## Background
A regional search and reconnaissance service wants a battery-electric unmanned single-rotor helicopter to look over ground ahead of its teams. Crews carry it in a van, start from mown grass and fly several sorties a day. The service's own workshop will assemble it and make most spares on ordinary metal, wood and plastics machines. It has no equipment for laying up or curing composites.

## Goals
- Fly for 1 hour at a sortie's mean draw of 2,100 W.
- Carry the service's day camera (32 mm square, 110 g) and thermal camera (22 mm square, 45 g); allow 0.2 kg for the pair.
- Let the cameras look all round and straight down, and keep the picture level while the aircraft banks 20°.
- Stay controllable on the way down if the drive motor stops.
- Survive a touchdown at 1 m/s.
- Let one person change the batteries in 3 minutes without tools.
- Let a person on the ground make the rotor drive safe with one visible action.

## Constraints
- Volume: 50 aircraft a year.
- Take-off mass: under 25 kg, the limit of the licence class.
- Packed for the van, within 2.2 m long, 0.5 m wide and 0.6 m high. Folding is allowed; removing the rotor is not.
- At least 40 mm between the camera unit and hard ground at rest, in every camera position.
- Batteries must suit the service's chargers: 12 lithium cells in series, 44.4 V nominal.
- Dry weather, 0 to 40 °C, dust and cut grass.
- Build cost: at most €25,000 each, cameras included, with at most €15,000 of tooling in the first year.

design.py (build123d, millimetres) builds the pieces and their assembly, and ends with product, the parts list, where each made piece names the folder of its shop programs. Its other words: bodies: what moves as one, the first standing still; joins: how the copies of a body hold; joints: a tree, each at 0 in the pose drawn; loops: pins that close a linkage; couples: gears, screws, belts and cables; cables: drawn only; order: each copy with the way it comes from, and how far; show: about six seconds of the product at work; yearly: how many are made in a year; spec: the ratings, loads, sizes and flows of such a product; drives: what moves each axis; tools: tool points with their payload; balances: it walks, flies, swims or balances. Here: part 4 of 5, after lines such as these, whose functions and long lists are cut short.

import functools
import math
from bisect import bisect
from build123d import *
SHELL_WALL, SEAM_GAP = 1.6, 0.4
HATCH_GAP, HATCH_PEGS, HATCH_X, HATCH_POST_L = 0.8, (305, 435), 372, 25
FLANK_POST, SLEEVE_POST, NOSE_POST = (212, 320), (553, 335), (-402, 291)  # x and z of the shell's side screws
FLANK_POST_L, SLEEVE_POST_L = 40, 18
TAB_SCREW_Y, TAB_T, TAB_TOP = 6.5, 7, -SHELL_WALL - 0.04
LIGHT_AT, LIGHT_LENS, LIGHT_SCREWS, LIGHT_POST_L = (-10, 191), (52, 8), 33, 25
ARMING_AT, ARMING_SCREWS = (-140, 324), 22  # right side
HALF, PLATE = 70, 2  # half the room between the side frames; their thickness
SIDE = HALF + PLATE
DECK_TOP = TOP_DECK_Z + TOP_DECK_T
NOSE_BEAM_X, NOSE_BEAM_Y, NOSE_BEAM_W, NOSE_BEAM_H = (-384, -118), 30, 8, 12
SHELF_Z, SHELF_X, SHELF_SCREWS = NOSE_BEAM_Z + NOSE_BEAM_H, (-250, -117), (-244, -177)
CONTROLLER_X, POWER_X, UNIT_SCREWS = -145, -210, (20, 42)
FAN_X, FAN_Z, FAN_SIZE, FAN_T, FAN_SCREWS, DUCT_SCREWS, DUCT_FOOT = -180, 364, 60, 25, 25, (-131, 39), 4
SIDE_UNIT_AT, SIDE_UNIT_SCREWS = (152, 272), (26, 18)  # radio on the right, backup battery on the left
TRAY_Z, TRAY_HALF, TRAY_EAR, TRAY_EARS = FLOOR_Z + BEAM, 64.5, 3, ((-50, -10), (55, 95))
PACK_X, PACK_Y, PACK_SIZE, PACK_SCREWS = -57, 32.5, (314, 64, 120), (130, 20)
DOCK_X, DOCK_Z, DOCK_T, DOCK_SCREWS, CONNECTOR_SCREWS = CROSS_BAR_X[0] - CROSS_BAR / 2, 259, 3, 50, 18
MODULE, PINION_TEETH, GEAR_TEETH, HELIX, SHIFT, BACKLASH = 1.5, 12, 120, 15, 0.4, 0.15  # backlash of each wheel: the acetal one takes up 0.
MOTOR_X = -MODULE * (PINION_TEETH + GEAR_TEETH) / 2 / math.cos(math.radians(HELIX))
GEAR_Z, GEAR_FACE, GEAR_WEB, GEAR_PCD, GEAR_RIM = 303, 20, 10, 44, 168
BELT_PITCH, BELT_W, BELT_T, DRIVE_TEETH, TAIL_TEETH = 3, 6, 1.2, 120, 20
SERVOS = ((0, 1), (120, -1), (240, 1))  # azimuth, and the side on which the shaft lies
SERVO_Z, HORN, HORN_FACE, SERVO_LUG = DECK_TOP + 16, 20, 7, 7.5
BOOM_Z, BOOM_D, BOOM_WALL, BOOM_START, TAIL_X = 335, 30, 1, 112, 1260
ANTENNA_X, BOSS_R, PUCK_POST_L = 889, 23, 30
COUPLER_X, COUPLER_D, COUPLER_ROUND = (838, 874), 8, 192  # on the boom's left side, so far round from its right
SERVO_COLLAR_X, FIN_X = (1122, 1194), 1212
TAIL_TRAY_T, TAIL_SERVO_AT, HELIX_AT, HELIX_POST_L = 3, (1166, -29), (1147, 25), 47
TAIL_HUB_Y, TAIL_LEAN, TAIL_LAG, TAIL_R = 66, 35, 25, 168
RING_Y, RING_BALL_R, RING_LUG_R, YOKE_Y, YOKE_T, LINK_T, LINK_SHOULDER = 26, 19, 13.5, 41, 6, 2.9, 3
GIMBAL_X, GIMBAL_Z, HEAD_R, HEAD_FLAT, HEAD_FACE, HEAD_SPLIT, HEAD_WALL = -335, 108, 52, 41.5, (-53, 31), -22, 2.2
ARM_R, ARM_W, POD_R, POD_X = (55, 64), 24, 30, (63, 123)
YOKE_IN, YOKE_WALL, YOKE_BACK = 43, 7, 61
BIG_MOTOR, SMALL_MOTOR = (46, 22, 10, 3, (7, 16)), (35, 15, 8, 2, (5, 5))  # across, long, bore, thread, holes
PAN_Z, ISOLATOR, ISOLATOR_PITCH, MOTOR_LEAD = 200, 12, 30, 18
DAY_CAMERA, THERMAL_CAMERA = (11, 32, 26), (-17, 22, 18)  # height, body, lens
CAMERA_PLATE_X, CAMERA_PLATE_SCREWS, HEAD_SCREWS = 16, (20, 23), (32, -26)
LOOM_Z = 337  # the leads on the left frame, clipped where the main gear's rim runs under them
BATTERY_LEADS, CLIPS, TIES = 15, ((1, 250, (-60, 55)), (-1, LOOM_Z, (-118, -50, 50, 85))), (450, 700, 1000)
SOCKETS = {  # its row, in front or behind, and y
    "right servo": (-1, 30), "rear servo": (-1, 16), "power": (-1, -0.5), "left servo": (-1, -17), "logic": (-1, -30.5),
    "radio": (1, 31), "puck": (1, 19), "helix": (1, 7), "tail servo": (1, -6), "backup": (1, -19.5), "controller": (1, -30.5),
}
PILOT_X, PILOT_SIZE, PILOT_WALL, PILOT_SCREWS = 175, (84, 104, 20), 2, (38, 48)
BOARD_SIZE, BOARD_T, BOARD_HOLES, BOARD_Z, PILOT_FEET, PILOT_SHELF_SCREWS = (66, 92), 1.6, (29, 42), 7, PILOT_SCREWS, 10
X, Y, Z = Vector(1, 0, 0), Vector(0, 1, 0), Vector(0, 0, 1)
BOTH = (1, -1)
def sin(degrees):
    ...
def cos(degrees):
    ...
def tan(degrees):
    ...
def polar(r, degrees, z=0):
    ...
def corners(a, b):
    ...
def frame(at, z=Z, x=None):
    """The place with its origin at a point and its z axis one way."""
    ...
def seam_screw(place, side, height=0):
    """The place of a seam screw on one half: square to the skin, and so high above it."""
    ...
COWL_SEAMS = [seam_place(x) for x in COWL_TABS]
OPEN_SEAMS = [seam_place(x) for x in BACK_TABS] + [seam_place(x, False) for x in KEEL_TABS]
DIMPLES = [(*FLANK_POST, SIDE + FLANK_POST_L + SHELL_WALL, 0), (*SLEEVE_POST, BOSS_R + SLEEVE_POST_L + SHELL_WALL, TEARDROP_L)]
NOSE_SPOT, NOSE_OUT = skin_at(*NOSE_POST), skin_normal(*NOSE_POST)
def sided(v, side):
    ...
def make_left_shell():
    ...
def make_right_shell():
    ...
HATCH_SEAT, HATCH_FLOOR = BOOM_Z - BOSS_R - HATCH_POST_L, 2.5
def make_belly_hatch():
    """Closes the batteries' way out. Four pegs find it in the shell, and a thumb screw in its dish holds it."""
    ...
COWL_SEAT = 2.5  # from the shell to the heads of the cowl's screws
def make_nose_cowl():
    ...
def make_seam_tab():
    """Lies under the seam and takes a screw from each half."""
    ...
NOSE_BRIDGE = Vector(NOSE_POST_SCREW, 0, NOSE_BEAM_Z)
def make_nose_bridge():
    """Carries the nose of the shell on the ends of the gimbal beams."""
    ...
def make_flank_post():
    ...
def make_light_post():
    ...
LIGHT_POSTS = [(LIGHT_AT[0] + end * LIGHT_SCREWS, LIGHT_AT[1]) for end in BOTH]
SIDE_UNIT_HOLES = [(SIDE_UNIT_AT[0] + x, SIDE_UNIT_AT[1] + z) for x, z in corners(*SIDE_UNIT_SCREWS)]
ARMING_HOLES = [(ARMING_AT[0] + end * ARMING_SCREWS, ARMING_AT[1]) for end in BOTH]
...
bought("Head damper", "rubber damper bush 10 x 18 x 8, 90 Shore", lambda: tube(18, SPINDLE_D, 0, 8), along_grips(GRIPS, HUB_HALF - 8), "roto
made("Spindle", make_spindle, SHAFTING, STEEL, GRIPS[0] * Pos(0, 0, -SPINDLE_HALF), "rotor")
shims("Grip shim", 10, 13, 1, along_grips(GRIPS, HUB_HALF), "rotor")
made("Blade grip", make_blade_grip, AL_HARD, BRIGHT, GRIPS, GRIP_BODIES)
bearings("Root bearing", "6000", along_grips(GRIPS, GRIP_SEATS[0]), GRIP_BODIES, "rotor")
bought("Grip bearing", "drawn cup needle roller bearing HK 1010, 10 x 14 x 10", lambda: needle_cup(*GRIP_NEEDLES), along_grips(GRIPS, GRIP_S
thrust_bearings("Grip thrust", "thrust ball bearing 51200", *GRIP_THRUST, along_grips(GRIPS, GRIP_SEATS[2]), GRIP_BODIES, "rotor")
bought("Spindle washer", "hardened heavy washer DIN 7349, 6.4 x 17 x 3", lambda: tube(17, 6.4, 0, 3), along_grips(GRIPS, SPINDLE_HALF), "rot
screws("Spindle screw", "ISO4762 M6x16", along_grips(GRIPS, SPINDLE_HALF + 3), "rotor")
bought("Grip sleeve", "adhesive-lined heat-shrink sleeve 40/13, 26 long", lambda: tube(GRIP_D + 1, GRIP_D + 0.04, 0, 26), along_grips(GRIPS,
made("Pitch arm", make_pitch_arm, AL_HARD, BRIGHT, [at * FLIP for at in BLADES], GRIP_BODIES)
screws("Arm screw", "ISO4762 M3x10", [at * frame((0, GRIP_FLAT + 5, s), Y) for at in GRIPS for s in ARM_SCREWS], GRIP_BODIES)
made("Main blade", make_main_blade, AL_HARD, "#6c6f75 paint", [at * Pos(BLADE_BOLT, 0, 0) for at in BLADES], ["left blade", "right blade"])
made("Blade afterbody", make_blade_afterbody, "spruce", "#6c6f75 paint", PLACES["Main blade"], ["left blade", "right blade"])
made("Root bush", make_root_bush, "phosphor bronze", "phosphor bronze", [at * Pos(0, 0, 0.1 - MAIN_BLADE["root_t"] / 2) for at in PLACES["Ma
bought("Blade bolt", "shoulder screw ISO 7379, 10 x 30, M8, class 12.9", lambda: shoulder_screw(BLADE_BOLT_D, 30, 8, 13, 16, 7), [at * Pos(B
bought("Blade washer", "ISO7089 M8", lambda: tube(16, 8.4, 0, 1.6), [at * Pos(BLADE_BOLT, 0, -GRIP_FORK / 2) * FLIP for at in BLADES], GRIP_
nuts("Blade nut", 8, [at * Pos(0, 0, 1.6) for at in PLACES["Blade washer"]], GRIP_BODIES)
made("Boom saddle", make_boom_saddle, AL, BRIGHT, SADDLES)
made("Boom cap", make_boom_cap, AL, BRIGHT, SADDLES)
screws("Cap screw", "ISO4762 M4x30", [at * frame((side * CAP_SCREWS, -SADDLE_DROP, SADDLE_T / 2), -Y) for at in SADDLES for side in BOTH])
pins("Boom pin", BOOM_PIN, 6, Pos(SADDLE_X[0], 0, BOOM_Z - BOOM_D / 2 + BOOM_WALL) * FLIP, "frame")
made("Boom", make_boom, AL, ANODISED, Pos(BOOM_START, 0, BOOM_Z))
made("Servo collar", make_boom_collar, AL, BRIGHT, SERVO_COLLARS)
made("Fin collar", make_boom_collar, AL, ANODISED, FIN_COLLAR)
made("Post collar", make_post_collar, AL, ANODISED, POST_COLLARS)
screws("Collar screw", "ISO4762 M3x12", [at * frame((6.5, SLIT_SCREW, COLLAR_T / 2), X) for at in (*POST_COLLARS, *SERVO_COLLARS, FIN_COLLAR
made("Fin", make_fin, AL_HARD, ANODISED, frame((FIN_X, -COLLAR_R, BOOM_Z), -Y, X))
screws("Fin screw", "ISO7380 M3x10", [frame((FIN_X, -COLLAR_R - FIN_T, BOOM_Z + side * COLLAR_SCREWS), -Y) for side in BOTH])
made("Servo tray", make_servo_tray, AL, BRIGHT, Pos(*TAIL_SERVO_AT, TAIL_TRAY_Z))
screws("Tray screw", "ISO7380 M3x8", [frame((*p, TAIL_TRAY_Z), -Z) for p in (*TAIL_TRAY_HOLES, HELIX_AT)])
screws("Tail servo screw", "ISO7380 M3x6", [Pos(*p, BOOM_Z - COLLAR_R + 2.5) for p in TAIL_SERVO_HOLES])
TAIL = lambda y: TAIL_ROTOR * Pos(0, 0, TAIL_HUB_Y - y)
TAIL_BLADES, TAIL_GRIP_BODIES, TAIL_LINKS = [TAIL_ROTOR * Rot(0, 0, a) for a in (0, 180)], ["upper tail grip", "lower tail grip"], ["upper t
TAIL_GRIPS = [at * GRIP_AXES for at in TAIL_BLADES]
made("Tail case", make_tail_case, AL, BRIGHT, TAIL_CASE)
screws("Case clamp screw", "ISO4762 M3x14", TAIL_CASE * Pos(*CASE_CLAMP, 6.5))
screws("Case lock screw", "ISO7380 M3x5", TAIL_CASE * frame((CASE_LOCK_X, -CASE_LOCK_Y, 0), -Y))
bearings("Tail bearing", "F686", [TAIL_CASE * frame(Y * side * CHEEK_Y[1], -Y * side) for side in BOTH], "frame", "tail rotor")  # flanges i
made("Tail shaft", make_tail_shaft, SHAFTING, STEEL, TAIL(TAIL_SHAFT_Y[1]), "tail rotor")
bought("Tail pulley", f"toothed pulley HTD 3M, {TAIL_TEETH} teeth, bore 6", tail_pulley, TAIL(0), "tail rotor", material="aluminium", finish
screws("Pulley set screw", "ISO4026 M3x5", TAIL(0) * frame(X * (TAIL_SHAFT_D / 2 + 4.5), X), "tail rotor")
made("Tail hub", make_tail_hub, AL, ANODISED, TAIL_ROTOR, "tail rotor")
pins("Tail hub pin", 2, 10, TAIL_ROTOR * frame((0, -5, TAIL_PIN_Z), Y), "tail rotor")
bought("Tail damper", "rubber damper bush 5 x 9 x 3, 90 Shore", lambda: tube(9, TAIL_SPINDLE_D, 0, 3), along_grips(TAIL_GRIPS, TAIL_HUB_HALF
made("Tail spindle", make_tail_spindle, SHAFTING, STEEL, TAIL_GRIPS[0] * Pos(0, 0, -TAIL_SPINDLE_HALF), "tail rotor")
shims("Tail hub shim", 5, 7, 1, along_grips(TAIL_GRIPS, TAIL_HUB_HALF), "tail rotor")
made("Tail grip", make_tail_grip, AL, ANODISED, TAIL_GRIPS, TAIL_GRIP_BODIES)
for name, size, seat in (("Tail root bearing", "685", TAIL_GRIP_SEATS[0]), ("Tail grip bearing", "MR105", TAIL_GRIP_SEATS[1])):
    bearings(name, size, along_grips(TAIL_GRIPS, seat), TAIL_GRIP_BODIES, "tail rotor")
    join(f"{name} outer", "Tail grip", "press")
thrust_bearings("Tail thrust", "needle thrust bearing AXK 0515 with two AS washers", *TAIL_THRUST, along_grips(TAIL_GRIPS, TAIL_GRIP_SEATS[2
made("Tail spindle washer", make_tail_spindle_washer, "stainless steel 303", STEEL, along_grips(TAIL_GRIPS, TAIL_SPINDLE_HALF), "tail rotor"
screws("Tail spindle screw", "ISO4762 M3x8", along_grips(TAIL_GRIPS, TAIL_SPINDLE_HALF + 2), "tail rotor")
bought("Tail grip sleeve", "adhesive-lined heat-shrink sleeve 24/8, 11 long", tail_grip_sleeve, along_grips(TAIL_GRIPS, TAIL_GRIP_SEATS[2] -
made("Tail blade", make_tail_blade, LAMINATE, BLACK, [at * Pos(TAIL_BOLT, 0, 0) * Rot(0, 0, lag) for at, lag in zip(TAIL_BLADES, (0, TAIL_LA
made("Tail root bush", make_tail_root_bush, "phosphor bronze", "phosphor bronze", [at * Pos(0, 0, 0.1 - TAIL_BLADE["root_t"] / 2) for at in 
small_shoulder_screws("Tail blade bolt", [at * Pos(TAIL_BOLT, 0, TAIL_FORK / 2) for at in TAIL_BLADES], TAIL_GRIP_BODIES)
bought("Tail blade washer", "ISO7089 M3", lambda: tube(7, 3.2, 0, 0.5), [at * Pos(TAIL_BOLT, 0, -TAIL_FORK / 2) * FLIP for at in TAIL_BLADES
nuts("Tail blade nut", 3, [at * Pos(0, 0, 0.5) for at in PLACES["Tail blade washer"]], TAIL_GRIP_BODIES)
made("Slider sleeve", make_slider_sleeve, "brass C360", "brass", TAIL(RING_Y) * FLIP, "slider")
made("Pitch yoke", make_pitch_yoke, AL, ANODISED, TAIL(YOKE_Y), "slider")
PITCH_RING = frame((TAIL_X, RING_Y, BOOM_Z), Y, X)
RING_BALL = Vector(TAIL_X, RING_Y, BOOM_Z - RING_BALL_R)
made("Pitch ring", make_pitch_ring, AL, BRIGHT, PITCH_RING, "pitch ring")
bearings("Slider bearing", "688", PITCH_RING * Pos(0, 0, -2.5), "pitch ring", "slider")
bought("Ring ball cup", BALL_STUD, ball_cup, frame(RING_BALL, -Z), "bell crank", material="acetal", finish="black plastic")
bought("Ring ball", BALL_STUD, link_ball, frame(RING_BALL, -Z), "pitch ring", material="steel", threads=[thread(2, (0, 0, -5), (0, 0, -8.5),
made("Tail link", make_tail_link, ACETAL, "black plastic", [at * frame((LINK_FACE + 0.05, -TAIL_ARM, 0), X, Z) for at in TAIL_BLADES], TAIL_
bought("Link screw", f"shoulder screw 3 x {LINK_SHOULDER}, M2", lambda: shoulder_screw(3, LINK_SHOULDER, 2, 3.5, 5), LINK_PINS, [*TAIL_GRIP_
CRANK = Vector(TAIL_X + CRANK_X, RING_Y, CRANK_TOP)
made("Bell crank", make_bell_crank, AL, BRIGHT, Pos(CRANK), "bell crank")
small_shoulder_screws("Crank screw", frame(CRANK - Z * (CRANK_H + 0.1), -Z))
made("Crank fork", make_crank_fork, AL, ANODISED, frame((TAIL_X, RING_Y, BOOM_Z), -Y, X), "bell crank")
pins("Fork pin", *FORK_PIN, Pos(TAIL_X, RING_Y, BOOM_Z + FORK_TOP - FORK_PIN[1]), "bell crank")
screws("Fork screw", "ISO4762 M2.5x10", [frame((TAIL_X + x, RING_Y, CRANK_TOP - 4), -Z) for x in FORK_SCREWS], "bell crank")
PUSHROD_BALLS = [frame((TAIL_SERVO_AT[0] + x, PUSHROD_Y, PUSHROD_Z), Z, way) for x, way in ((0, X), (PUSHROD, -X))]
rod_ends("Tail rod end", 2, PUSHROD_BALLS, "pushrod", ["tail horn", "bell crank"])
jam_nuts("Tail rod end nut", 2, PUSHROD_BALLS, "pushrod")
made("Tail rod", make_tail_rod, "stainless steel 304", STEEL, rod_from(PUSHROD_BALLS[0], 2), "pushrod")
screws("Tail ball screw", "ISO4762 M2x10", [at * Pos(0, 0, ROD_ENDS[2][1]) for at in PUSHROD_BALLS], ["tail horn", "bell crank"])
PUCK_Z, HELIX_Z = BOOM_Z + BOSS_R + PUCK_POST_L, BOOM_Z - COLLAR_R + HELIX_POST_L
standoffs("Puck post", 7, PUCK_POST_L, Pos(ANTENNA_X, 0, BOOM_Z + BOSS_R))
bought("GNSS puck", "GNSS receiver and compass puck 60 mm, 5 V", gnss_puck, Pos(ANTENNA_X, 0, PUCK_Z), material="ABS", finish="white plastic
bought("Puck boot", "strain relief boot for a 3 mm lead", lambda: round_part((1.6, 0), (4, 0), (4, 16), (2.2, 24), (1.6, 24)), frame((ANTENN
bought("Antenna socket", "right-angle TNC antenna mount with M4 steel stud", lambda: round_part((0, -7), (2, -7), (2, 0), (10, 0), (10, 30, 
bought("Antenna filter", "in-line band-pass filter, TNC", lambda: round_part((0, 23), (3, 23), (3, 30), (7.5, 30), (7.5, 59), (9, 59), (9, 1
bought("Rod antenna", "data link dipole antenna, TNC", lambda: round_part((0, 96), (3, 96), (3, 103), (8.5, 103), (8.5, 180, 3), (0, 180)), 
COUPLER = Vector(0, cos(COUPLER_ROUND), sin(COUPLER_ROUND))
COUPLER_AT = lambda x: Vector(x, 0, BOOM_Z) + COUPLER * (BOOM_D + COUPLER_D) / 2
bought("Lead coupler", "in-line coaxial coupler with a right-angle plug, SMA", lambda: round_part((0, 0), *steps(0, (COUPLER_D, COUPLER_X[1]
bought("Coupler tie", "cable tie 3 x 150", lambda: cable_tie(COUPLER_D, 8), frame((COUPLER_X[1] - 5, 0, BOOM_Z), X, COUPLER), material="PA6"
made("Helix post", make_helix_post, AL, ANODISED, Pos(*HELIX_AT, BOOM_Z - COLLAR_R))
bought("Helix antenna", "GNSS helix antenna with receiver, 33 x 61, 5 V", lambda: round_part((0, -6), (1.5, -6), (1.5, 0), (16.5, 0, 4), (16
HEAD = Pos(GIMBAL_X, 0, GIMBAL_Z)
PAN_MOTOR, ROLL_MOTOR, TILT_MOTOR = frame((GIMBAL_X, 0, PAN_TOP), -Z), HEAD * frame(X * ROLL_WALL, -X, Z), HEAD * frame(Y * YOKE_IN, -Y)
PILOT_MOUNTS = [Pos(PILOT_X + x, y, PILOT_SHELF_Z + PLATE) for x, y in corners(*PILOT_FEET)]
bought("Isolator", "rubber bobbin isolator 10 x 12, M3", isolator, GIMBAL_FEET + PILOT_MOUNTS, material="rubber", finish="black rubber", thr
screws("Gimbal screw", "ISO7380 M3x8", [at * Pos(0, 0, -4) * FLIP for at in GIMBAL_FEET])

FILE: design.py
made("Gimbal base", make_gimbal_base, "PA12", BLACK, Pos(GIMBAL_X, 0, PAN_TOP))

for name, size, place, fixed, moving, grams, wall in (("Pan", BIG_MOTOR, PAN_MOTOR, "frame", "pan arm", 62, 4), ("Roll", BIG_MOTOR, ROLL_MOTOR, "pan arm", "yoke", 62, 4), ("Tilt", SMALL_MOTOR, TILT_MOTOR, "yoke", "camera head", 32, YOKE_WALL)):
    across, length, _, m, holes = size
    sold_as = f"hollow-shaft brushless gimbal motor {across} x {length} with magnetic encoder, 12 V"
    bought(f"{name} stator", sold_as, functools.partial(gimbal_stator, size), place, fixed, material="steel", finish=BLACK, grams=grams, threads=underside(m, holes, 0.3 * length))
    bought(f"{name} rotor", sold_as, functools.partial(gimbal_rotor, size), place, moving, material="steel", finish=BLACK, grams=grams * 3 // 4, threads=underside(m, holes, 0.3 * length, 0.7 * length))
    screws(f"{name} stator screw", "ISO7380 M3x8" if m == 3 else "ISO4762 M2x10", [place * Pos(x, y, -wall) * FLIP for x, y in corners(*holes)], fixed)
    screws(f"{name} rotor screw", "ISO7380 M3x8" if m == 3 else "ISO4762 M2x6", [place * Pos(x, y, length + m + 1) for x, y in corners(*holes)], moving)
SLIP_RING, SELF_TAPPER = "capsule slip ring 12.5 mm, 12 ways, 2 A", "TAPPING 2.9x9.5"
bought("Slip ring case", SLIP_RING, slip_ring_case, Pos(GIMBAL_X, 0, PAN_TOP + 8), material="ABS", finish="black plastic", grams=8)
bought("Slip ring rotor", SLIP_RING, lambda: round_part((0, 0), (4.98, 0), (4.98, 4), (3, 4), (3, BIG_MOTOR[1] + 18), (0, BIG_MOTOR[1] + 18)), Pos(GIMBAL_X, 0, PAN_Z + 2), "pan arm", material="ABS", finish="black plastic", grams=4)
join("Slip ring rotor", "Pan rotor", "glue")
screws("Slip ring screw", SELF_TAPPER, [Pos(GIMBAL_X + end * 11, 0, PAN_TOP + 10) for end in BOTH])
POD_END = HEAD * frame(X * POD_X[1], X, Y)
made("Pan arm", make_pan_arm, "PA12", BLACK, HEAD, "pan arm")
made("Pod cap", make_pod_cap, "PA12", BLACK, POD_END, "pan arm")
screws("Pod screw", SELF_TAPPER, [POD_END * Pos(side * POD_SCREWS, 0, 3) for side in BOTH], "pan arm")
bought("Gimbal controller", "three-axis gimbal controller board, 12 V 3 A", gimbal_controller, POD_END * Pos(0, 0, -DRIVER_BOSS) * FLIP, "pan arm", material="FR4", finish="green plastic", grams=14)
screws("Controller screw", SELF_TAPPER, [POD_END * Pos(0, side * DRIVER_SCREWS, -DRIVER_BOSS - 1.6) * FLIP for side in BOTH], "pan arm")
made("Gimbal yoke", make_gimbal_yoke, "PA12", BLACK, HEAD, "yoke")
AXLE = HEAD * frame(-Y * (YOKE_IN + YOKE_WALL), Y, Z)
made("Tilt axle", make_tilt_axle, AL, ANODISED, AXLE, "yoke")
screws("Axle screw", SELF_TAPPER, [AXLE * Pos(end * AXLE_SCREWS, 0, -2) * FLIP for end in BOTH], "yoke")
bearings("Tilt bearing", "6800", HEAD * frame(-Y * HEAD_FLAT, Y), "camera head", "yoke")
join("Tilt bearing outer", ["Camera housing-1"], "glue")
made("Camera housing", make_camera_housing, "PA12", BLACK, HEAD, "camera head")
made("Camera face", make_camera_face, "PA12", BLACK, HEAD, "camera head")
screws("Face screw", SELF_TAPPER, [HEAD * frame((HEAD_SPLIT - 3, side * HEAD_SCREWS[0], HEAD_SCREWS[1]), -X) for side in BOTH], "camera head")
CAMERA_PLATE = HEAD * frame(X * CAMERA_PLATE_X, X, Y)
made("Camera plate", make_camera_plate, AL, ANODISED, CAMERA_PLATE, "camera head")
screws("Camera plate screw", SELF_TAPPER, [CAMERA_PLATE * Pos(*p) * FLIP for p in corners(*CAMERA_PLATE_SCREWS)], "camera head")
screws("Camera screw", "ISO4762 M2x6", [CAMERA_PLATE * Pos(*p, PLATE) for p in CAMERA_HOLES], "camera head")
for name, sold_as, (z, body, lens), back, grams in (("Day", "zoom camera block 10x, 12 V 3 W", DAY_CAMERA, 50, 110), ("Thermal", "thermal camera core 640 x 512, 12 V 1 W", THERMAL_CAMERA, 34, 45)):
    bought(f"{name} camera", sold_as, functools.partial(camera, body, lens, back), HEAD * frame((CAMERA_PLATE_X, 0, z), -X, Y), "camera head", material="aluminium", finish=BLACK, grams=grams, threads=[thread(2, (side * (body / 2 - 4), 0, 0), (side * (body / 2 - 4), 0, 5)) for side in BOTH])
for name, kind, (z, _, lens), more in (
    ("Day window", "optical glass window", DAY_CAMERA, dict(material="glass", finish="clear")),
    ("Thermal window", "germanium window, coated for 8 to 14 um,", THERMAL_CAMERA, dict(material="germanium", finish="#30303a paint", grams=3)),
):
    bought(name, f"{kind} {lens + 2} x 2", functools.partial(tube, lens + 2, 0, 0, 2), HEAD * frame((HEAD_FACE[0], 0, z), X), "camera head", **more)
    join(name, "Camera face", "glue")
bought("Camera gyro", "potted six-axis gyro module for the gimbal controller, 5 V", camera_gyro, CAMERA_PLATE * Pos(0, 0, PLATE), "camera head", material="ABS", finish="black plastic", grams=3)
join("Camera gyro", "Camera plate", "glue")

# Supply and avionics
made("Battery tray", make_battery_tray, AL, ANODISED, Pos(0, 0, TRAY_Z))
bought("Battery", "lithium battery pack 12S, 44.4 V 25 Ah, with protection and thermistor", battery, [Pos(PACK_X, side * PACK_Y, TRAY_Z + PLATE) for side in BOTH], material="ABS", finish="#24262b plastic", grams=5500, threads=underside(4, PACK_SCREWS, 8.8))
screws("Battery screw", "ISO7380 M4x10", [frame((*p, TRAY_Z), -Z) for p in PACK_HOLES])
made("Battery handle", make_battery_handle, "PA12", "black plastic", Pos(0, 0, TRAY_Z + PLATE))
bought("Handle insert", "INSERT M4x6", lambda: tube(5, 4, -6, 0), [frame((*p, TRAY_Z + PLATE), -Z) for p in HANDLE_HOLES])
join("Handle insert", "Battery handle", "press")
screws("Handle screw", "ISO7380 M4x8", [frame((*p, TRAY_Z), -Z) for p in HANDLE_HOLES])
made("Dock plate", make_dock_plate, AL, ANODISED, frame(X * (DOCK_X - DOCK_T), X, Y))
screws("Dock screw", "ISO7380 M3x10", [frame((DOCK_X - DOCK_T, *p), -X) for p in DOCK_HOLES])
bought("Dock connector", "floating blind-mate battery connector, two poles, 60 V 100 A", dock_connector, [frame((DOCK_X, side * PACK_Y, DOCK_Z), X, Y) for side in BOTH], material="PA6", finish="#d8b01c plastic", grams=18, threads=[thread(3, (end * CONNECTOR_SCREWS, 0, 0), (end * CONNECTOR_SCREWS, 0, 4)) for end in BOTH])
screws("Connector screw", "ISO7380 M3x8", [frame((DOCK_X - DOCK_T, *p), -X) for p in CONNECTOR_HOLES])
thumb_screws = lambda name, place: bought(name, "knurled thumb screw M4 x 10 with nylon patch", thumb_screw, place, material="steel", threads=[thread(4, (0, 0, 0), (0, 0, -10), True)])
thumb_screws("Tray latch", Pos(LATCH_X, 0, TRAY_Z + PLATE))
made("Power shelf", make_power_shelf, AL, ANODISED, Pos(0, 0, SHELF_Z))
screws("Shelf screw", "ISO7380 M3x8", [Pos(*p, SHELF_Z + PLATE) for p in SHELF_HOLES])
bought("Motor controller", "brushless motor controller with governor, 44.4 V 150 A", lambda: boxed_unit(100, 54, 28, 3, UNIT_SCREWS[::-1], 15), Pos(CONTROLLER_X, 0, SHELF_Z + PLATE) * Rot(0, 0, 90), material="aluminium", finish="#8c1c1c paint", grams=330, threads=underside(3, UNIT_SCREWS[::-1], 6.6))
bought("Power module", "power module 44.4 V 200 A with fuse, current sensor and separate converters 12 V 6 A, 8 V 25 A and 5.3 V 3 A", power_module, Pos(POWER_X, 0, SHELF_Z + PLATE), material="aluminium", finish=BLACK, grams=230, threads=underside(3, UNIT_SCREWS, 6.6))
screws("Unit screw", "ISO7380 M3x8", [frame((*p, SHELF_Z), -Z) for p in UNIT_HOLES])
# Cooling air comes in at the cowl, passes power module, controller and motor, and leaves by the mast's opening and the belly: 45 m3/h take 320 W away, 21 K warmer
FAN = frame((FAN_X, 0, FAN_Z), -X, Y)
made("Fan duct", make_fan_duct, "PA12", "black plastic", Pos(FAN_X, 0, FAN_Z))
screws("Duct screw", "ISO7380 M4x10", [Pos(DUCT_SCREWS[0], side * DUCT_SCREWS[1], DECK_TOP + DUCT_FOOT) for side in BOTH])
bought("Duct insert", "INSERT M4x6", lambda: tube(5, 4, -6, 0), [FAN * Pos(*p) for p in corners(FAN_SCREWS, FAN_SCREWS)])
join("Duct insert", "Fan duct", "press")
bought("Cooling fan", "fan 60 x 25, 12 V 8 W, 75 m3/h", cooling_fan, FAN, material="PBT-GF30", finish="black plastic", grams=85)
screws("Fan screw", "ISO7380 M4x30", [at * Pos(0, 0, FAN_T) for at in PLACES["Duct insert"]])
bought("Radio", "data and video link radio, 12 V 8 W", lambda: boxed_unit(66, 50, 20, 3, SIDE_UNIT_SCREWS, 9), flank(*SIDE_UNIT_AT, 1), material="aluminium", finish=BRIGHT, grams=130, threads=underside(3, SIDE_UNIT_SCREWS, 6.6))
bought("Backup battery", "lithium battery pack 2S, 7.4 V 2 Ah 30 A, with protection, thermistor, switch and charging socket", backup_battery, flank(*SIDE_UNIT_AT, -1), material="ABS", finish="#24468c plastic", grams=120, threads=underside(3, SIDE_UNIT_SCREWS, 6.6))
screws("Side unit screw", "ISO7380 M3x8", [within(*p, side) for side in BOTH for p in SIDE_UNIT_HOLES])
ARMING = "arming plug and socket, 60 V 150 A, anti-spark"
bought("Arming socket", ARMING, arming_socket, flank(*ARMING_AT, 1), material="PA6", finish="black plastic", grams=45, threads=[thread(3, (end * ARMING_SCREWS, 0, 0), (end * ARMING_SCREWS, 0, 4)) for end in BOTH])
bought("Arming plug", "bridge with a pull knob for the " + ARMING, lambda: round_part((0, 20), (8, 20), (8, 36), (11, 36), (11, 57), (7, 61, 2), (7, 73, 2), (16, 76, 1), (16, 81, 2), (0, 81)), flank(*ARMING_AT, 1), material="PA6", finish="#c0281e plastic", grams=30)
join("Arming plug", "Arming socket", "press")  # held by its contacts and pulled by hand
screws("Arming screw", "ISO7380 M3x6", [within(*p, 1) for p in ARMING_HOLES])
bought("Battery plug", "keyed two-pole battery plug, 60 V 150 A", battery_plug, [PLACES["Power module"][0] * seat for seat in PLUG_SEATS], material="PA6", finish="#d8b01c plastic", grams=10)
join("Battery plug", "Power module", "press")  # held by its contacts
bought("Cable clip", "self-adhesive cable clip 16 x 16", cable_clip, [flank(x, z, side) for side, z, spots in CLIPS for x in spots], material="PA6", finish="black plastic")
CLIPS_ON = {side: [k for k, at in enumerate(PLACES["Cable clip"], 1) if side * at.position.Y > 0] for side in BOTH}
for k, side in enumerate(BOTH, 1):
    join(named("Cable clip", *CLIPS_ON[side]), named("Side frame", k), "glue")
bought("Cable tie", "cable tie 3 x 150", cable_tie, [frame((x, 0, BOOM_Z), X, Y - Z) for x in TIES], material="PA6", finish="black plastic", flexible=True)
join("Cable tie", "Boom", "tie")
made("Light post", make_light_post, AL, BRIGHT, [flank(*p, side) for side in BOTH for p in LIGHT_POSTS])
bought("Status light", "LED marker light, amber, 12 V 1 W", status_light, [flank(*LIGHT_AT, side, LIGHT_POST_L) for side in BOTH], material="PC", finish="#ff6a1e plastic", grams=12)
screws("Light post screw", "ISO7380 M3x8", [within(*p, side) for side in BOTH for p in LIGHT_POSTS])
screws("Light screw", "ISO7380 M3x8", [flank(*p, side, LIGHT_POST_L + 2.5) for side in BOTH for p in LIGHT_POSTS])
PILOT = Pos(PILOT_X, 0, PILOT_Z)
made("Autopilot shelf", make_autopilot_shelf, AL, ANODISED, Pos(PILOT_X, 0, PILOT_SHELF_Z))
screws("Autopilot shelf screw", "ISO7380 M3x8", [Pos(PILOT_X + x, y, PILOT_SHELF_Z + PLATE) for x, y in PILOT_SHELF_HOLES])
screws("Isolator screw", "ISO7380 M3x6", [at * Pos(0, 0, -PLATE) * FLIP for at in PILOT_MOUNTS])
made("Autopilot case", make_autopilot_case, AL, BRIGHT, PILOT)
made("Autopilot board", make_autopilot_board, "FR4", "green plastic", PILOT * Pos(0, 0, BOARD_Z))
screws("Board screw", "ISO4762 M2.5x6", [PILOT * Pos(*p, BOARD_Z + BOARD_T) for p in corners(*BOARD_HOLES)])
made("Autopilot lid", make_autopilot_lid, AL, BRIGHT, PILOT * Pos(0, 0, PILOT_SIZE[2]))
screws("Lid screw", "ISO7380 M3x8", [PILOT * Pos(*p, PILOT_SIZE[2] + PLATE) for p in corners(*PILOT_SCREWS)])

# Shell
made("Right shell", make_right_shell, "ABS", GREY, Location(), inside="black plastic")
made("Left shell", make_left_shell, "ABS", GREY, Location(), inside="black plastic")
made("Nose cowl", make_nose_cowl, "PA12", "#858d9b paint", Location())
made("Belly hatch", make_belly_hatch, "PA12", GREY, Location())
standoffs("Hatch post", 10, HATCH_POST_L, frame((HATCH_X, 0, BOOM_Z - BOSS_R), -Z))
thumb_screws("Hatch screw", frame((HATCH_X, 0, HATCH_SEAT - HATCH_FLOOR), -Z))
made("Nose bridge", make_nose_bridge, "PA12", "black plastic", Pos(NOSE_BRIDGE))
screws("Bridge screw", "ISO7380 M3x12", [frame(NOSE_BRIDGE + (0, side * NOSE_BEAM_Y, -6), -Z) for side in BOTH])
NOSE_SEATS = [frame(sided(NOSE_SPOT, side), sided(NOSE_OUT, side)) for side in BOTH]
bought("Bridge insert", "INSERT M4x6", lambda: tube(5, 4, -6, 0), [at * Pos(0, 0, -SHELL_WALL - 0.3) for at in NOSE_SEATS])
join("Bridge insert", "Nose bridge", "press")

made("Flank post", make_flank_post, AL, BRIGHT, [flank(*FLANK_POST, side) for side in BOTH])
screws("Flank post screw", "ISO7380 M4x10", [within(*FLANK_POST, side) for side in BOTH])
standoffs("Sleeve post", 10, SLEEVE_POST_L, [frame((SLEEVE_POST[0], side * BOSS_R, BOOM_Z), Y * side) for side in BOTH])
SIDE_SEATS = [at for side, nose in zip(BOTH, NOSE_SEATS) for at in (nose, *(frame((x, side * floor, z), Y * side) for x, z, floor, _ in DIMPLES))]
bought("Shell washer", "rubber sealing washer 4.2 x 12 x 1.5", lambda: tube(12, 4.2, 0, 1.5), SIDE_SEATS, material="rubber EPDM", finish="black rubber")
screws("Shell screw", "ISO7380 M4x10", [at * Pos(0, 0, 1.2) for at in SIDE_SEATS])  # each squeezes its washer by a fifth
SEAMS = OPEN_SEAMS + COWL_SEAMS
made("Seam tab", make_seam_tab, "PA12", "black plastic", SEAMS)
bought("Seam insert", "INSERT M3x4", lambda: tube(4, 3, -4, 0), [seam_screw(at, side, TAB_TOP) for at in SEAMS for side in BOTH])
join("Seam insert", "Seam tab", "press")
screws("Seam screw", "ISO4762 M3x6", [seam_screw(at, side) for side in BOTH for at in OPEN_SEAMS])
screws("Cowl screw", "ISO4762 M3x8", [seam_screw(at, side, COWL_SEAT) for side in BOTH for at in COWL_SEAMS])


def copies(name):
    return [place * SHAPES[name]() for place in PLACES[name]]


def spot(place):
    return [round(v, 4) for v in (place.position if isinstance(place, Location) else Vector(place))]


def axis_of(place, which="z"):
    return [round(v, 7) for v in getattr(Plane(place), which + "_dir")]


def joint(name, kind, on, moves, place, travel=None, way=1, which="z", **more):
    return {"name": name, "type": kind, "on": on, "moves": moves, "at": spot(place), "axis": [way * v for v in axis_of(place, which)], **({"range": travel} if travel else {}), **more}


def loop(first, second, place, kind=None, which="z", **more):
    return {"between": [first, second], "at": spot(place), "axis": axis_of(place, which), **({"type": kind} if kind else {}), **more}


SIDES, TAIL_SIDES, SERVO_NAMES = ("left", "right"), ("upper", "lower"), ("rear", "right", "left")
JOINTS = [
    joint("main rotor", "hinge", "frame", "rotor", ROTOR, way=-1),
    joint("main gear", "hinge", "frame", "main gear", ROTOR, way=-1),
    joint("motor", "hinge", "frame", "motor", PLACES["Pinion"][0], way=-1),
    *(joint(body, "hinge", "frame", body, at, way=-1) for body, at in zip(IDLER_BODIES, IDLERS)),
    # -3 to 13 degrees of collective pitch, with 8 of cyclic on top, ask -23 to 44 degrees of each servo
    *(joint(f"{name} servo", "hinge", "frame", body, at, [-24, 44], axis_of(at, "y")[2]) for name, body, at in zip(SERVO_NAMES, SERVO_BODIES, SERVO_PLACES)),
    *(joint(link, "ball", body, link, at, [-55, 55], which="x") for link, body, at in zip(SERVO_LINKS, SERVO_BODIES, HORN_BALLS)),
    joint("swash lift", "slide", "rotor", "swash ball", SWASH, [-10, 14]),
    joint("swash", "ball", "swash ball", "upper swash", UPPER_SWASH, [-12, 12]),
    joint("swash ring", "hinge", "upper swash", "lower swash", SWASH),
    joint("scissor", "hinge", "rotor", "scissor arm", SCISSOR_TOP, [-45, 35]),
    joint("scissor elbow", "hinge", "scissor arm", "scissor link", SCISSOR_LOW, [-60, 50]),
    *(joint(f"{side} pitch", "hinge", "rotor", body, at, [-18, 25], -1) for side, body, at in zip(SIDES, GRIP_BODIES, GRIPS)),
    *(joint(link, "ball", body, link, at, [-28, 28], which="x") for link, body, at in zip(PITCH_LINKS, GRIP_BODIES, GRIP_BALLS)),
    *(joint(f"{side} blade fold", "hinge", body, f"{side} blade", at, [-95, 95], holds_by=[f"Main blade-{k + 1}", f"Blade grip-{k + 1}"]) for k, (side, body, at) in enumerate(zip(SIDES, GRIP_BODIES, PLACES["Main blade"]))),
    joint("tail rotor", "hinge", "frame", "tail rotor", TAIL(0), way=-1),
    joint("tail servo", "hinge", "frame", "tail horn", TAIL_SERVO, [-14, 23], -1),
    joint("pushrod", "ball", "tail horn", "pushrod", PUSHROD_BALLS[0], [-28, 28], which="x"),
    joint("bell crank", "turn-slide", "frame", "bell crank", Pos(CRANK), {"turn": [-14, 9], "slide": [-0.1, 0.1]}),  # its end play lets it follow the arc of the ring's ball
    joint("slider", "slide", "tail rotor", "slider", TAIL(RING_Y), [-3.3, 5.3]),
    joint("pitch ring", "hinge", "slider", "pitch ring", PITCH_RING),
    *(joint(f"{side} tail pitch", "hinge", "tail rotor", body, at, [-16, 27], -1) for side, body, at in zip(TAIL_SIDES, TAIL_GRIP_BODIES, TAIL_GRIPS)),
    *(joint(link, "hinge", body, link, at, [-30, 30]) for link, body, at in zip(TAIL_LINKS, TAIL_GRIP_BODIES, PLACES["Tail link"])),
    *(joint(f"{side} tail lag", "hinge", body, f"{side} tail blade", at, [-100 - lag, 100 - lag], holds_by=[f"Tail blade-{k + 1}", f"Tail grip-{k + 1}"]) for k, (side, body, at, lag) in enumerate(zip(TAIL_SIDES, TAIL_GRIP_BODIES, PLACES["Tail blade"], (0, TAIL_LAG)))),
    joint("pan", "hinge", "frame", "pan arm", Pos(GIMBAL_X, 0, PAN_Z)),
    joint("roll", "hinge", "pan arm", "yoke", ROLL_MOTOR, [-25, 25]),
    joint("tilt", "hinge", "yoke", "camera head", TILT_MOTOR, [-20, 90]),
]
LOOPS = [
    *(loop(link, "lower swash", at, "ball") for link, at in zip(SERVO_LINKS, LOWER_BALLS)),
    loop("frame", "lower swash", PLACES["Guide sleeve"][0] * Pos(0, 0, 16.5), "slot", along=[0, 0, 1]),
    loop("scissor link", "upper swash", DRIVER_BALL, "ball"),
    *(loop(link, "upper swash", at, "ball") for link, at in zip(PITCH_LINKS, UPPER_BALLS)),
    loop("pushrod", "bell crank", PUSHROD_BALLS[1], "ball"),
    loop("bell crank", "pitch ring", Pos(RING_BALL), "ball"),
    *(loop(link, "slider", at * Pos(TAIL_LINK, 0, LINK_T / 2)) for link, at in zip(TAIL_LINKS, PLACES["Tail link"])),
]
COUPLES = [
    {"follows": "main gear", "drive": "main rotor", "ratio": 1, "between": ["Sprag clutch-1", "Mast-1"], "friction": True},  # under power
    {"follows": "motor", "drive": "main gear", "ratio": -GEAR_TEETH / PINION_TEETH, "between": ["Pinion-1", "Main gear-1"]},
    {"follows": "tail rotor", "drive": "main rotor", "ratio": DRIVE_TEETH / TAIL_TEETH, "between": ["Tail pulley-1", "Drive pulley-1"], "belt": "Tail belt-1"},
    *({"follows": body, "drive": "main rotor", "between": [f"Idler-{k + 1}", "Drive pulley-1"], "belt": "Tail belt-1", "crossed": True} for k, body in enumerate(IDLER_BODIES)),
]
DRIVES = [
    {"joint": "main rotor", "by": ["Motor stator-1", "Motor rotor-1"], "rated": 18, "peak": 38, "speed": 7800},
    *({"joint": f"{name} servo", "by": [f"Swash servo case-{k + 1}", f"Swash servo output-{k + 1}"], "rated": 1.2, "peak": 3.8, "speed": 600} for k, name in enumerate(SERVO_NAMES)),
    {"joint": "tail servo", "by": ["Tail servo case-1", "Tail servo output-1"], "rated": 0.9, "peak": 2.8, "speed": 1000},
    *({"joint": name.lower(), "by": [f"{name} stator-1", f"{name} rotor-1"], "rated": rated, "peak": 2 * rated, "speed": 120} for name, rated in (("Pan", 0.15), ("Roll", 0.15), ("Tilt", 0.07))),
]


def cable(d, *corners_, finish="black rubber", on="frame", bend=4):
    """A cable along straight runs, bent to so many diameters at each corner. A body's name among the corners holds for those after it."""
    points = []
    for c in corners_:
        on, points = (c, points) if isinstance(c, str) else (on, [*points, (on, Vector(c))])
    ways = [(b - a).normalized() for (_, a), (_, b) in zip(points, points[1:])]
    through = [(*points[0], ways[0])]
    for (body, p), come, go in zip(points[1:], ways, ways[1:]):
        back = bend * d * tan(come.get_angle(go) / 2)
        through += [(body, p - come * back, come), (body, p + go * back, go)] if back > 0.1 else [(body, p, go)]
    through.append((*points[-1], ways[-1]))
    return {"d": d, "finish": finish, "through": [[body, spot(p), spot(way)] for body, p, way in through]}


def into(socket, *before, z=412):
    """The last corners of a lead: up beside the autopilot, across and down into its socket."""
    row, y = SOCKETS[socket]
    return [*before, (*tuple(before[-1])[:2], z), (PILOT_X + row * PLUG_ROWS, y, z), (PILOT_X + row * PLUG_ROWS, y, PILOT_Z + BOARD_Z + BOARD_T + 6)]


def on_the_boom(degrees, start, end):
    """Corners along the boom, so far round from its right side, that step over each collar."""
    at = lambda x, r: (x, r * cos(degrees), BOOM_Z + r * sin(degrees))
    hops = [at(x + dx, r) for x in (HATCH_X, SLEEVE_POST[0], ANTENNA_X) if start < x < end - 40 for dx, r in ((-40, 16.6), (-10, 20), (10, 20), (40, 16.6))]
    return [at(start, 16.6), *hops, at(end, 16.6)]


def battery_lead(side, pole, finish):
    start, end = (side * (y + pole) for y in (PACK_Y, BATTERY_LEADS))
    return cable(6, (DOCK_X - 6, start, DOCK_Z), (-242, start, DOCK_Z), (-282, end, DOCK_Z), (-282, end, UNIT_Z), (POWER_X - 43, end, UNIT_Z), finish=finish)


def servo_lead(k, *on):
    return [(SERVO_PLACES[k] * Pos(x, 0, -33)).position for x in (-10, -24)] + list(on)


def in_head(*points):
    return [p if isinstance(p, str) else Vector(p) + HEAD.position for p in points]


def round_yoke(z):
    """From the gimbal controller through the roll motor and along the groove in the yoke."""
    arc = [(57.2 * cos(a), 57.2 * sin(a), z) for a in (18, 30, 42)]
    return [(DRIVER_X, 0, z), (ROLL_WALL, 0, z), "yoke", (YOKE_BACK - 4, 0, z), *arc, (33, 46.5, z)]


RED, UNIT_Z, UNIT_SIDE = "red rubber", SHELF_Z + 12, SIDE + 10
RADIO_X, RADIO_Z = SIDE_UNIT_AT
SLIP_TOP = PAN_TOP + 30
# Rails. 44.4 V: two packs in parallel, 40 A in cruise, 59 A in the hover and 130 A at most, by the dock to the fused power module, through the arming plug (the stop) to the
#   150 A motor controller and its three phases; the controller senses speed from the phases and takes its command from the autopilot.
# 8 V 25 A: power module (XT60), or the backup pack (XT30) through its switch and three diodes, by the autopilot's servo bus to four servos (JST VH, 10 A), each with its own
#   driver and encoder. They take 7 A at their rated torque and 21 A if all stall at once.
# 5 V and 3.3 V, 0.3 A: processor, sensors and both GNSS receivers, from the power module's own 5.3 V converter; behind diodes, the servo bus and the backup pack stand in for it.
#   The same lead brings the current sensor's signal, by which the autopilot counts the charge.
# 12 V 6 A: power module to fan, lights, radio and slip ring; behind this the gimbal controller drives three motors, reads their encoders and the gyro on the camera plate,
#   and feeds both cameras.
CABLES = [
    *(battery_lead(side, pole, finish) for side in BOTH for pole, finish in ((4, RED), (-4, "black rubber"))),
    cable(6, (POWER_X + 5, 48, UNIT_Z + 3), (POWER_X + 5, 88, UNIT_Z + 3), (ARMING_AT[0] - 12, 88, UNIT_Z + 3), finish=RED),
    cable(6, (ARMING_AT[0], HALF - 2, UNIT_Z + 6), (ARMING_AT[0], 50, UNIT_Z + 6), finish=RED),
    cable(6, (POWER_X + 27, -20, UNIT_Z), (CONTROLLER_X - 27, -20, UNIT_Z)),
    *(cable(5, (CONTROLLER_X + 27, -46, UNIT_Z + 8 - k), (MOTOR_X + k, -46, UNIT_Z + 8 - k), (MOTOR_X + k, -46, DECK_TOP + 4), (MOTOR_X + k, -math.sqrt(29.5**2 - k**2), DECK_TOP + 4), bend=3) for k in (0, 6, 12)),
    *(cable(1.5, (FAN_X - 12, y, FAN_Z - FAN_SIZE / 2), (FAN_X - 12, y, UNIT_Z + 10), finish=finish) for y, finish in ((-22, RED), (-19, "black rubber"))),
    cable(6, *into("power", (POWER_X + 5, -48, UNIT_Z), (POWER_X + 5, -77, UNIT_Z), (-150, -77, LOOM_Z - 3.5), (135, -77, LOOM_Z - 3.5), z=418)),
    cable(2.5, *into("logic", (POWER_X + 15, -48, UNIT_Z + 6), (POWER_X + 15, -77, UNIT_Z + 12), (-160, -77, LOOM_Z + 1.5), (126, -77, LOOM_Z + 1.5), z=404)),
    cable(2.5, *into("controller", (CONTROLLER_X - 27, -40, UNIT_Z + 14), (CONTROLLER_X - 43, -46, UNIT_Z + 18), (CONTROLLER_X - 43, -77, LOOM_Z + 4.5), (120, -77, LOOM_Z + 4.5), z=408)),
    cable(5, *into("backup", (RADIO_X + 20, -UNIT_SIDE, RADIO_Z + 25), z=413)),
    cable(3, *into("rear servo", *servo_lead(0), z=410)),
    *(cable(3, *into(f"{name} servo", *servo_lead(k, (108, side * 62, SERVO_Z)), z=z)) for k, name, side, z in ((1, "right", 1, 404), (2, "left", -1, 413))),
    cable(3, *into("radio", (RADIO_X + 20, UNIT_SIDE, RADIO_Z + 25))),
    cable(3, *into("tail servo", (TAIL_SERVO_AT[0] - 30, -22, BOOM_Z), (1110, -22, BOOM_Z), *(on_the_boom(a, x, x)[0] for a, x in ((195, 1090), (220, 1074), (246, 1058), (272, 1042))), *on_the_boom(-66, 318, 1026)[::-1], (290, 16, BOOM_Z - 18), (240, 34, 345), z=424)),
    cable(3, *into("helix", (HELIX_AT[0] - 6, HELIX_AT[1], HELIX_Z), (HELIX_AT[0] - 6, HELIX_AT[1], BOOM_Z), (1110, 21, BOOM_Z - 3), *on_the_boom(-40, 300, 1070)[::-1], (250, 28, 345), z=418)),
    cable(3, *into("puck", (ANTENNA_X - 33, 0, PUCK_Z + 11), (ANTENNA_X - 70, 0, PUCK_Z + 11), (ANTENNA_X - 76, 18, BOOM_Z - 4), *on_the_boom(-28, 300, 770)[::-1], (262, 46, 345), z=410)),
    cable(3, (RADIO_X + 33, UNIT_SIDE, RADIO_Z), (240, UNIT_SIDE, RADIO_Z + 10), (285, 30, BOOM_Z - 30), *on_the_boom(-52, 318, 715), *(on_the_boom(-52 - 20 * k, x, x)[0] for k, x in enumerate(range(730, 800, 15), 1)), COUPLER_AT(COUPLER_X[0] - 25), COUPLER_AT(COUPLER_X[0])),
    cable(3, COUPLER_AT(COUPLER_X[0] + 6) - Z * COUPLER_D / 2, (COUPLER_X[0] + 8, -16, BOOM_Z - 26), (862, 0, BOOM_Z - 38), (ANTENNA_X - 10, 0, BOOM_Z - 38)),
    *(cable(2.5, (LIGHT_AT[0], side * (SIDE + LIGHT_POST_L), LIGHT_AT[1]), (LIGHT_AT[0], side * 84, LIGHT_AT[1]), (LIGHT_AT[0], side * 84, 235), (-228, side * 84, 235), (-228, side * 78, UNIT_Z), (-228, side * 48, UNIT_Z)) for side in BOTH),
    cable(3, (POWER_X - 27, -2, UNIT_Z), (GIMBAL_X, -2, UNIT_Z), (GIMBAL_X, -2, SLIP_TOP)),
    cable(3, (GIMBAL_X, 3, SLIP_TOP), (GIMBAL_X, 3, 310), (-292, 52, 310), (-250, 86, 250), (-90, 86, 250), (-72, 77, 250), (68, 77, 250), (84, 86, 250), (RADIO_X - 33, 86, 252)),
    cable(3, (POWER_X - 10, 48, UNIT_Z - 3), (POWER_X - 10, 88, UNIT_Z - 3), (POWER_X - 10, 88, 253.5), (-90, 86, 253.5), (-72, 77, 253.5), (68, 77, 253.5), (84, 86, 256), (RADIO_X - 33, 86, 258)),
    cable(1.8, (GIMBAL_X + 3.5, 0, SLIP_TOP), (GIMBAL_X + 3.5, 0, SLIP_TOP + 12), (GIMBAL_X + MOTOR_LEAD, 0, SLIP_TOP + 12), (GIMBAL_X + MOTOR_LEAD, 0, PAN_TOP)),
    cable(2.5, *in_head((0, 0, PAN_Z + 2 - GIMBAL_Z), (0, 0, 59), *((58.6 * cos(a), 0, 58.6 * sin(a)) for a in (70, 55, 42)), (52, 0, 27), (91, 0, 27), (98, 0, 5), (DRIVER_X, 0, 5)), on="pan arm"),
    cable(2.5, *in_head((DRIVER_X, 0, -6), (101, 0, -6), (92, 0, -MOTOR_LEAD), (ROLL_WALL, 0, -MOTOR_LEAD)), on="pan arm"),
    cable(2.5, *in_head(*round_yoke(-2.2), (20, 46, -2.2), (15, YOKE_IN, -2.2)), on="pan arm"),
    cable(1.8, *in_head(*round_yoke(0.4), (0, 46.5, 0.4), "camera head", (0, TILT_FACE, 0.4), (0, DAY_CAMERA[1] / 2, 0.4)), on="pan arm"),
    cable(1.4, *in_head(*round_yoke(2.4), (0, 46.5, 2.4), "camera head", (0, TILT_FACE, 2.4), (0, 23, 2.4), (CAMERA_PLATE_X + 5.5, 23, 2.4), (CAMERA_PLATE_X + 5.5, 8, 2.4)), on="pan arm", bend=3),
    cable(1.8, *in_head((-10, DAY_CAMERA[1] / 2, 4), (-10, 23.5, 4), (-10, 23.5, THERMAL_CAMERA[0]), (-10, THERMAL_CAMERA[1] / 2, THERMAL_CAMERA[0])), on="camera head"),
]

# Order of assembly


def put(what, way=None, travel=40, **more):
    what = named(what) if isinstance(what, str) else what
    return {"put": what, **({"from": [round(v, 7) for v in Vector(way).normalized()], "travel": travel} if way is not None else {}), **more}


def own(name, *numbers, way=1, travel=45, also=(), which="z"):
    """Steps that bring copies in along their own axis, together with the other part of their unit."""
    ways = {}
    for k in numbers or range(1, len(PLACES[name]) + 1):
        key = tuple(round(way * v, 6) + 0.0 for v in axis_of(PLACES[name][k - 1], which))
        ways.setdefault(key if not also else (*key, k), []).extend(f"{n}-{k}" for n in (name, *also))
    return [put(what, key[:3], travel) for key, what in ways.items()]


def rings(name, *numbers, way=1, travel=20):
    return own(f"{name} outer", *numbers, way=way, travel=travel, also=[f"{name} inner"])


def aside(name, parts, way, travel=60, **more):
    """A group that is built on the bench and then brought in."""
    return [{"group": name, "steps": parts}, put([f"@{name}"], way, travel, **more)]


def one(name, k=1):
    return put(named(name, k))


def link_steps(rod, k, ends, name="Rod end"):
    return [one(rod, k), *own(f"{name} nut", *ends, way=-1, travel=12), *own(f"{name} eye", *ends, way=-1, travel=12, also=[f"{name} ball"], which="x")]


def way_of(place, which="z"):
    return Vector(axis_of(place, which))


def servo_steps(k):
    out = polar(1, SERVOS[k - 1][0])
    parts = [
        one("Servo bracket", k), *own("Swash servo case", k, way=-1, also=["Swash servo output"]), *own("Servo screw", *range(4 * k - 3, 4 * k + 1)),
        *own("Swash horn", k), *own("Horn screw", k), *aside(f"servo link {k}", link_steps("Servo rod", k, (k, k + 3)), -out, 15), *own("Horn ball screw", k),
    ]
    return aside(f"servo {k}", parts + (own("Swash guide") + own("Guide screw")) * (k == 1), Z, 100)


def frame_steps(k, side):
    pair = (2 * k - 1, 2 * k)
    parts = [
        one("Side frame", k), *own("Light post", *pair), *own("Light post screw", *pair), *own("Status light", k), *own("Light screw", *pair),
        *own("Flank post", k), *own("Flank post screw", k), *own("Radio" if side > 0 else "Backup battery"), *own("Side unit screw", *range(4 * k - 3, 4 * k + 1)), *own("Cable clip", *CLIPS_ON[side]),
    ]
    guard = aside("gear guard", [one("Gear guard"), *own("Guard insert")], -Y) + own("Guard screw")
    return aside(f"side {k}", parts + (own("Arming socket") + own("Arming screw") if side > 0 else guard), Y * side)


def skid_steps(k, side):
    pair, parts = (2 * k - 1, 2 * k), [one("Skid", k)]
    for n, end in zip(pair, BOTH):
        parts += [put(named("Foot", n), X * end, 90), put(named("Leg", n), way_of(FEET[n - 1]), 25), *own("Foot screw", n), *own("Skid set screw", n), *own("Foot cushion", n, way=-1)]
    return aside(f"skid {k}", parts + own("Skid plug", *pair), Y * side)


def thrust_steps(name, washer, k):
    """Through the grip's window."""
    return [*own(f"{name} loose race", k, way=-1, also=[f"{name} tight race"], which="y"), *own(washer, k, way=-1, which="y")]


def grip_steps(k):
    parts = [one("Blade grip", k), *own("Grip bearing", k, way=-1, travel=40), *rings("Root bearing", k, way=-1), *thrust_steps("Grip thrust", "Spindle washer", k), *own("Pitch arm", k, which="y"), *own("Arm screw", 2 * k - 1, 2 * k)]
    return [*own("Grip shim", k, travel=60), *aside(f"grip {k}", parts, way_of(GRIPS[k - 1])), *own("Spindle screw", k, travel=70), *own("Grip sleeve", k, travel=70)]


def tail_grip_steps(k):
    parts = [one("Tail grip", k), *rings("Tail grip bearing", k, way=-1), *rings("Tail root bearing", k, way=-1), *thrust_steps("Tail thrust", "Tail spindle washer", k)]
    return [*own("Tail hub shim", k), *aside(f"tail grip {k}", parts, way_of(TAIL_GRIPS[k - 1])), *own("Tail spindle screw", k), *own("Tail grip sleeve", k)]


def motor_unit(name, way):
    return put([f"{name} stator-1", f"{name} rotor-1"], way)


ORDER = [
    one("Boom"),
    *(put([name], X, BOOM_END + 10 - x) for name, x in zip((*named("Post collar"), *named("Servo collar"), "Fin collar-1"), (HATCH_X, SLEEVE_POST[0], ANTENNA_X, *SERVO_COLLAR_X, FIN_X))),
    *own("Collar screw"),
    *aside("tail case", [one("Tail case"), *(put([f"Tail bearing outer-{k}", f"Tail bearing inner-{k}"], path=[[0, -6 * side, 0], [30, 0, 0]]) for k, side in zip((1, 2), BOTH))], X),
    *own("Case clamp screw"), *own("Case lock screw"),
    # The belt is endless: it is drawn through the boom and takes both pulleys into its loop before either has its shaft
    put("Tail pulley", X), put("Tail belt", in_place="threaded"), put("Tail shaft", Y, 80), *own("Pulley set screw"), put("Drive pulley", -Z),
    *aside("upper drive", [
        one("Top deck"),
        *aside("tower", [one("Bearing tower"), *rings("Mast bearing", 1)], Z), *own("Tower screw"),
        put(["Motor stator-1", "Motor rotor-1"], Z, 80), *own("Motor screw"), put("Pinion", -Z, 60), *own("Pinion set screw"),
        *aside("mast", [one("Mast"), put("Mast collar", Z, 120), *own("Collar set screw")], Z, 120),
        *(step for k in (1, 2, 3) for step in servo_steps(k)), *own("Bracket screw"),
    ], Z, 80),
    *own("Pulley bolt", travel=40),
    *(step for k, side in zip((1, 2), BOTH) for step in aside(f"idler {k}", [one("Idler", k), *rings("Idler bearing", k, way=-1), put(named("Idler spacer", k), Z)], Y * side, 70)), *own("Idler screw"),
    *aside("main gear", [one("Clutch hub"), put("Sprag clutch", Z), *rings("Clutch bearing", 1, way=-1), *rings("Clutch bearing", 2), put("Main gear", Z), *own("Gear screw")],
           -Z, 40, lead=round(-math.pi * MODULE * GEAR_TEETH / sin(HELIX)), at=[0, 0, GEAR_Z]),
    put("Clutch spacer", -Z), put("Deck pillar", -Z),
    *aside("lower deck", [one("Lower deck"), *rings("Mast bearing", 2, way=-1), *rings("Pinion bearing", way=-1)], -Z), *own("Pillar screw"), put("Mast washer", -Z), *own("Mast screw"),
    put("Boom saddle", -Z), *own("Boom pin"), put("Boom cap", Z), *own("Cap screw"),
    *frame_steps(1, 1), *frame_steps(2, -1), *own("Deck screw"), *own("Saddle screw"),
    put("Cross bar", -Z, 150), *own("Cross bar screw"), put("Gimbal beam", -X, 290), *own("Beam screw"),
    *aside("dock", [one("Dock plate"), put("Dock connector", X), *own("Connector screw")], -X), *own("Dock screw"),
    put("Floor beam", -Z), *own("Leg post"), *own("Leg post screw"), put("Battery rail", -Z), *own("Rail screw"),
    *skid_steps(1, 1), *skid_steps(2, -1), *own("Leg bolt"), *own("Leg nut", travel=12),
    {"group": "power shelf", "steps": [one("Power shelf"), put("Motor controller", Z), put("Power module", Z), *own("Unit screw")]}, put(["@power shelf"], path=[[-25, 0, 0], [0, 0, 80]]), *own("Shelf screw"),
    *aside("fan", [one("Fan duct"), *own("Duct insert"), *own("Cooling fan"), *own("Fan screw")], Z, 90), *own("Duct screw"),
    *aside("swashplate", [
        one("Upper swash ring"), put(["Swash ball race-1", "Swash ball-1"], -Z),
        *aside("lower ring", [one("Lower swash ring"), *rings("Swash bearing")], -Z),
    ], Z, 100),
    *own("Ball screw", 1, 2), *own("Guide sleeve"), *own("Guide pin"),
    *aside("rotor head", [
        one("Rotor hub"), *own("Head damper"), *own("Spindle", travel=110), *grip_steps(1), *grip_steps(2),
        put("Scissor arm", way_of(SCISSOR_TOP, "x")), *own("Scissor pin", 1),
        *aside("scissor link", [one("Scissor link"), *own("Scissor stud"), *own("Rod end nut", 11, way=-1), *own("Rod end eye", 11, way=-1, also=["Rod end ball"], which="x")], way_of(SCISSOR_LOW, "x")), *own("Scissor pin", 2),
    ], Z),
    *own("Hub bolt"), *own("Hub nut", travel=12), *own("Ball screw", 7),
    *(step for k in (1, 2) for step in aside(f"pitch link {k}", link_steps("Pitch rod", k, (6 + k, 8 + k)), way_of(GRIP_BALLS[k - 1]), 15)), *own("Ball screw", 3, 4, 5, 6),
    *aside("slider", [one("Pitch ring"), *rings("Slider bearing", way=-1), *own("Ring ball", also=["Ring ball cup"]), put("Slider sleeve", -Y), put("Pitch yoke", Y)], Y),
    *aside("tail head", [one("Tail hub"), *own("Tail damper"), *own("Tail spindle", travel=50), *tail_grip_steps(1), *tail_grip_steps(2)], Y),
    *own("Tail hub pin"), *own("Tail link", travel=50), *own("Link screw"),
    *aside("tail servo", [
        one("Servo tray"), *own("Tail servo case", way=-1, also=["Tail servo output"]), *own("Tail servo screw"), *own("Tail horn"), *own("Horn screw", 4),
        *aside("pushrod", link_steps("Tail rod", 1, (1, 2), "Tail rod end"), Y, 60), put("Bell crank", -Z), *own("Tail ball screw"), put("Helix post", Z), *own("Tray screw", 5),
    ], -Z, 70),
    *own("Tray screw", 1, 2, 3, 4), *own("Crank screw"), *aside("crank fork", [one("Crank fork"), *own("Fork pin")], Z), *own("Fork screw"),
    put("Helix antenna", Z), put("Fin", -Y), *own("Fin screw"),
    *own("Sleeve post"), *own("Hatch post"), put("Puck post", Z), put("GNSS puck", Z), put("Puck boot", -X),
    put("Antenna socket", -Z), put("Antenna filter", -Z), put("Rod antenna", -Z), put("Lead coupler", COUPLER), put("Coupler tie", in_place="tied"),
    *aside("autopilot", [
        one("Autopilot case"), put("Autopilot board", Z), *own("Board screw"), put("Autopilot lid", Z), *own("Lid screw"),
        put(named("Isolator", 5, 6, 7, 8), -Z), put("Autopilot shelf", -Z), *own("Isolator screw"),
    ], Z),
    *own("Autopilot shelf screw"),
    *aside("nose bridge", [one("Nose bridge"), *own("Bridge insert")], -Z), *own("Bridge screw"), put(named("Isolator", 1, 2, 3, 4), -Z),
    *aside("gimbal", [
        one("Pan arm"), motor_unit("Pan", Z), *own("Pan rotor screw"),
        *aside("yoke", [one("Gimbal yoke"), motor_unit("Roll", X), *own("Roll rotor screw")], -X, 80), *own("Roll stator screw"),
        *aside("pod cap", [one("Pod cap"), put("Gimbal controller", -X), *own("Controller screw")], X), *own("Pod screw"),
        *aside("camera head", [
            one("Camera housing"), motor_unit("Tilt", Y), *own("Tilt rotor screw"), *rings("Tilt bearing", way=-1),
            *aside("cameras", [one("Camera plate"), put("Day camera", -X), put("Thermal camera", -X), *own("Camera screw"), put("Camera gyro", X)], -X), *own("Camera plate screw"),
            *aside("camera face", [one("Camera face"), put("Day window", -X), put("Thermal window", -X)], -X), *own("Face screw"),
        ], -X, 90),
        *own("Tilt stator screw"), put("Tilt axle", -Y), *own("Axle screw"),
        put("Gimbal base", Z), *own("Pan stator screw"), put(["Slip ring case-1", "Slip ring rotor-1"], Z, 60), *own("Slip ring screw"),
    ], -Z, 20),
    *own("Gimbal screw"),
    put("Battery plug", -X, 20), put("Cable tie", in_place="tied"),
    *aside("right shell", [
        one("Right shell"),
        *(step for k in range(1, len(SEAMS) + 1) for step in aside(f"tab {k}", [one("Seam tab", k), *own("Seam insert", 2 * k - 1, 2 * k)], -Y, 30)),
        *own("Seam screw", *range(1, len(OPEN_SEAMS) + 1)),
    ], Y, 220),
    put("Left shell", -Y, 220), *own("Seam screw", *range(len(OPEN_SEAMS) + 1, 2 * len(OPEN_SEAMS) + 1)), *own("Shell washer"), *own("Shell screw"),
    put("Nose cowl", Z), *own("Cowl screw"),
    *(step for k in (1, 2) for step in aside(f"tail blade {k}", [one("Tail blade", k), *own("Tail root bush", k)], way_of(PLACES["Tail blade"][k - 1], "x"))),
    *own("Tail blade bolt"), *own("Tail blade washer"), *own("Tail blade nut"),
    *(step for k in (1, 2) for step in aside(f"blade {k}", [one("Main blade", k), *own("Blade afterbody", k), *own("Root bush", k)], way_of(BLADES[k - 1], "x"))),
    *own("Blade bolt"), *own("Blade washer", travel=16), *own("Blade nut", travel=16),
    # As before every flight: the cassette is lifted into the open belly and slid home, and the hatch is closed
    {"group": "battery cassette", "steps": [one("Battery tray"), put("Battery", Z), *own("Battery screw"), *aside("handle", [one("Battery handle"), *own("Handle insert")], Z), *own("Handle screw")]},
    put(["@battery cassette"], path=[[335, 0, 0], [0, 0, -140]]), put("Tray latch", path=[[0, 0, 12], [100, 0, 0], [0, 0, -60]]), put("Belly hatch", -Z, 80), *own("Hatch screw"),
    *own("Arming plug"),
]


def flight(turns, servos, tail, pan, roll, tilt):
    move = {"main rotor": 360 * turns, **{f"{name} servo": angle for name, angle in zip(SERVO_NAMES, servos)}, "tail servo": tail, "pan": pan, "roll": roll, "tilt": tilt}
    return {"move": {**move, "lower tail lag": -TAIL_LAG}, "seconds": 1.5, "steady": True}


SHOW = [flight(0.5, (-10, -10, -10), 0, 0, 0, 30), flight(1.5, (25, 25, 25), 18, 70, 12, 80), flight(3, (18, 4, 24), -10, -70, -12, 40), flight(5, (10, 22, 4), 8, 0, 0, 0)]

if __name__ == "__main__":
    assembly = Compound(children=[
        *copies("Top deck"),  # Top deck
        *copies("Lower deck"),  # Lower deck
        *copies("Deck pillar"),  # Deck pillar
        *copies("Pillar screw"),  # Pillar screw
        *copies("Side frame"),  # Side frame
        *copies("Deck screw"),  # Deck screw
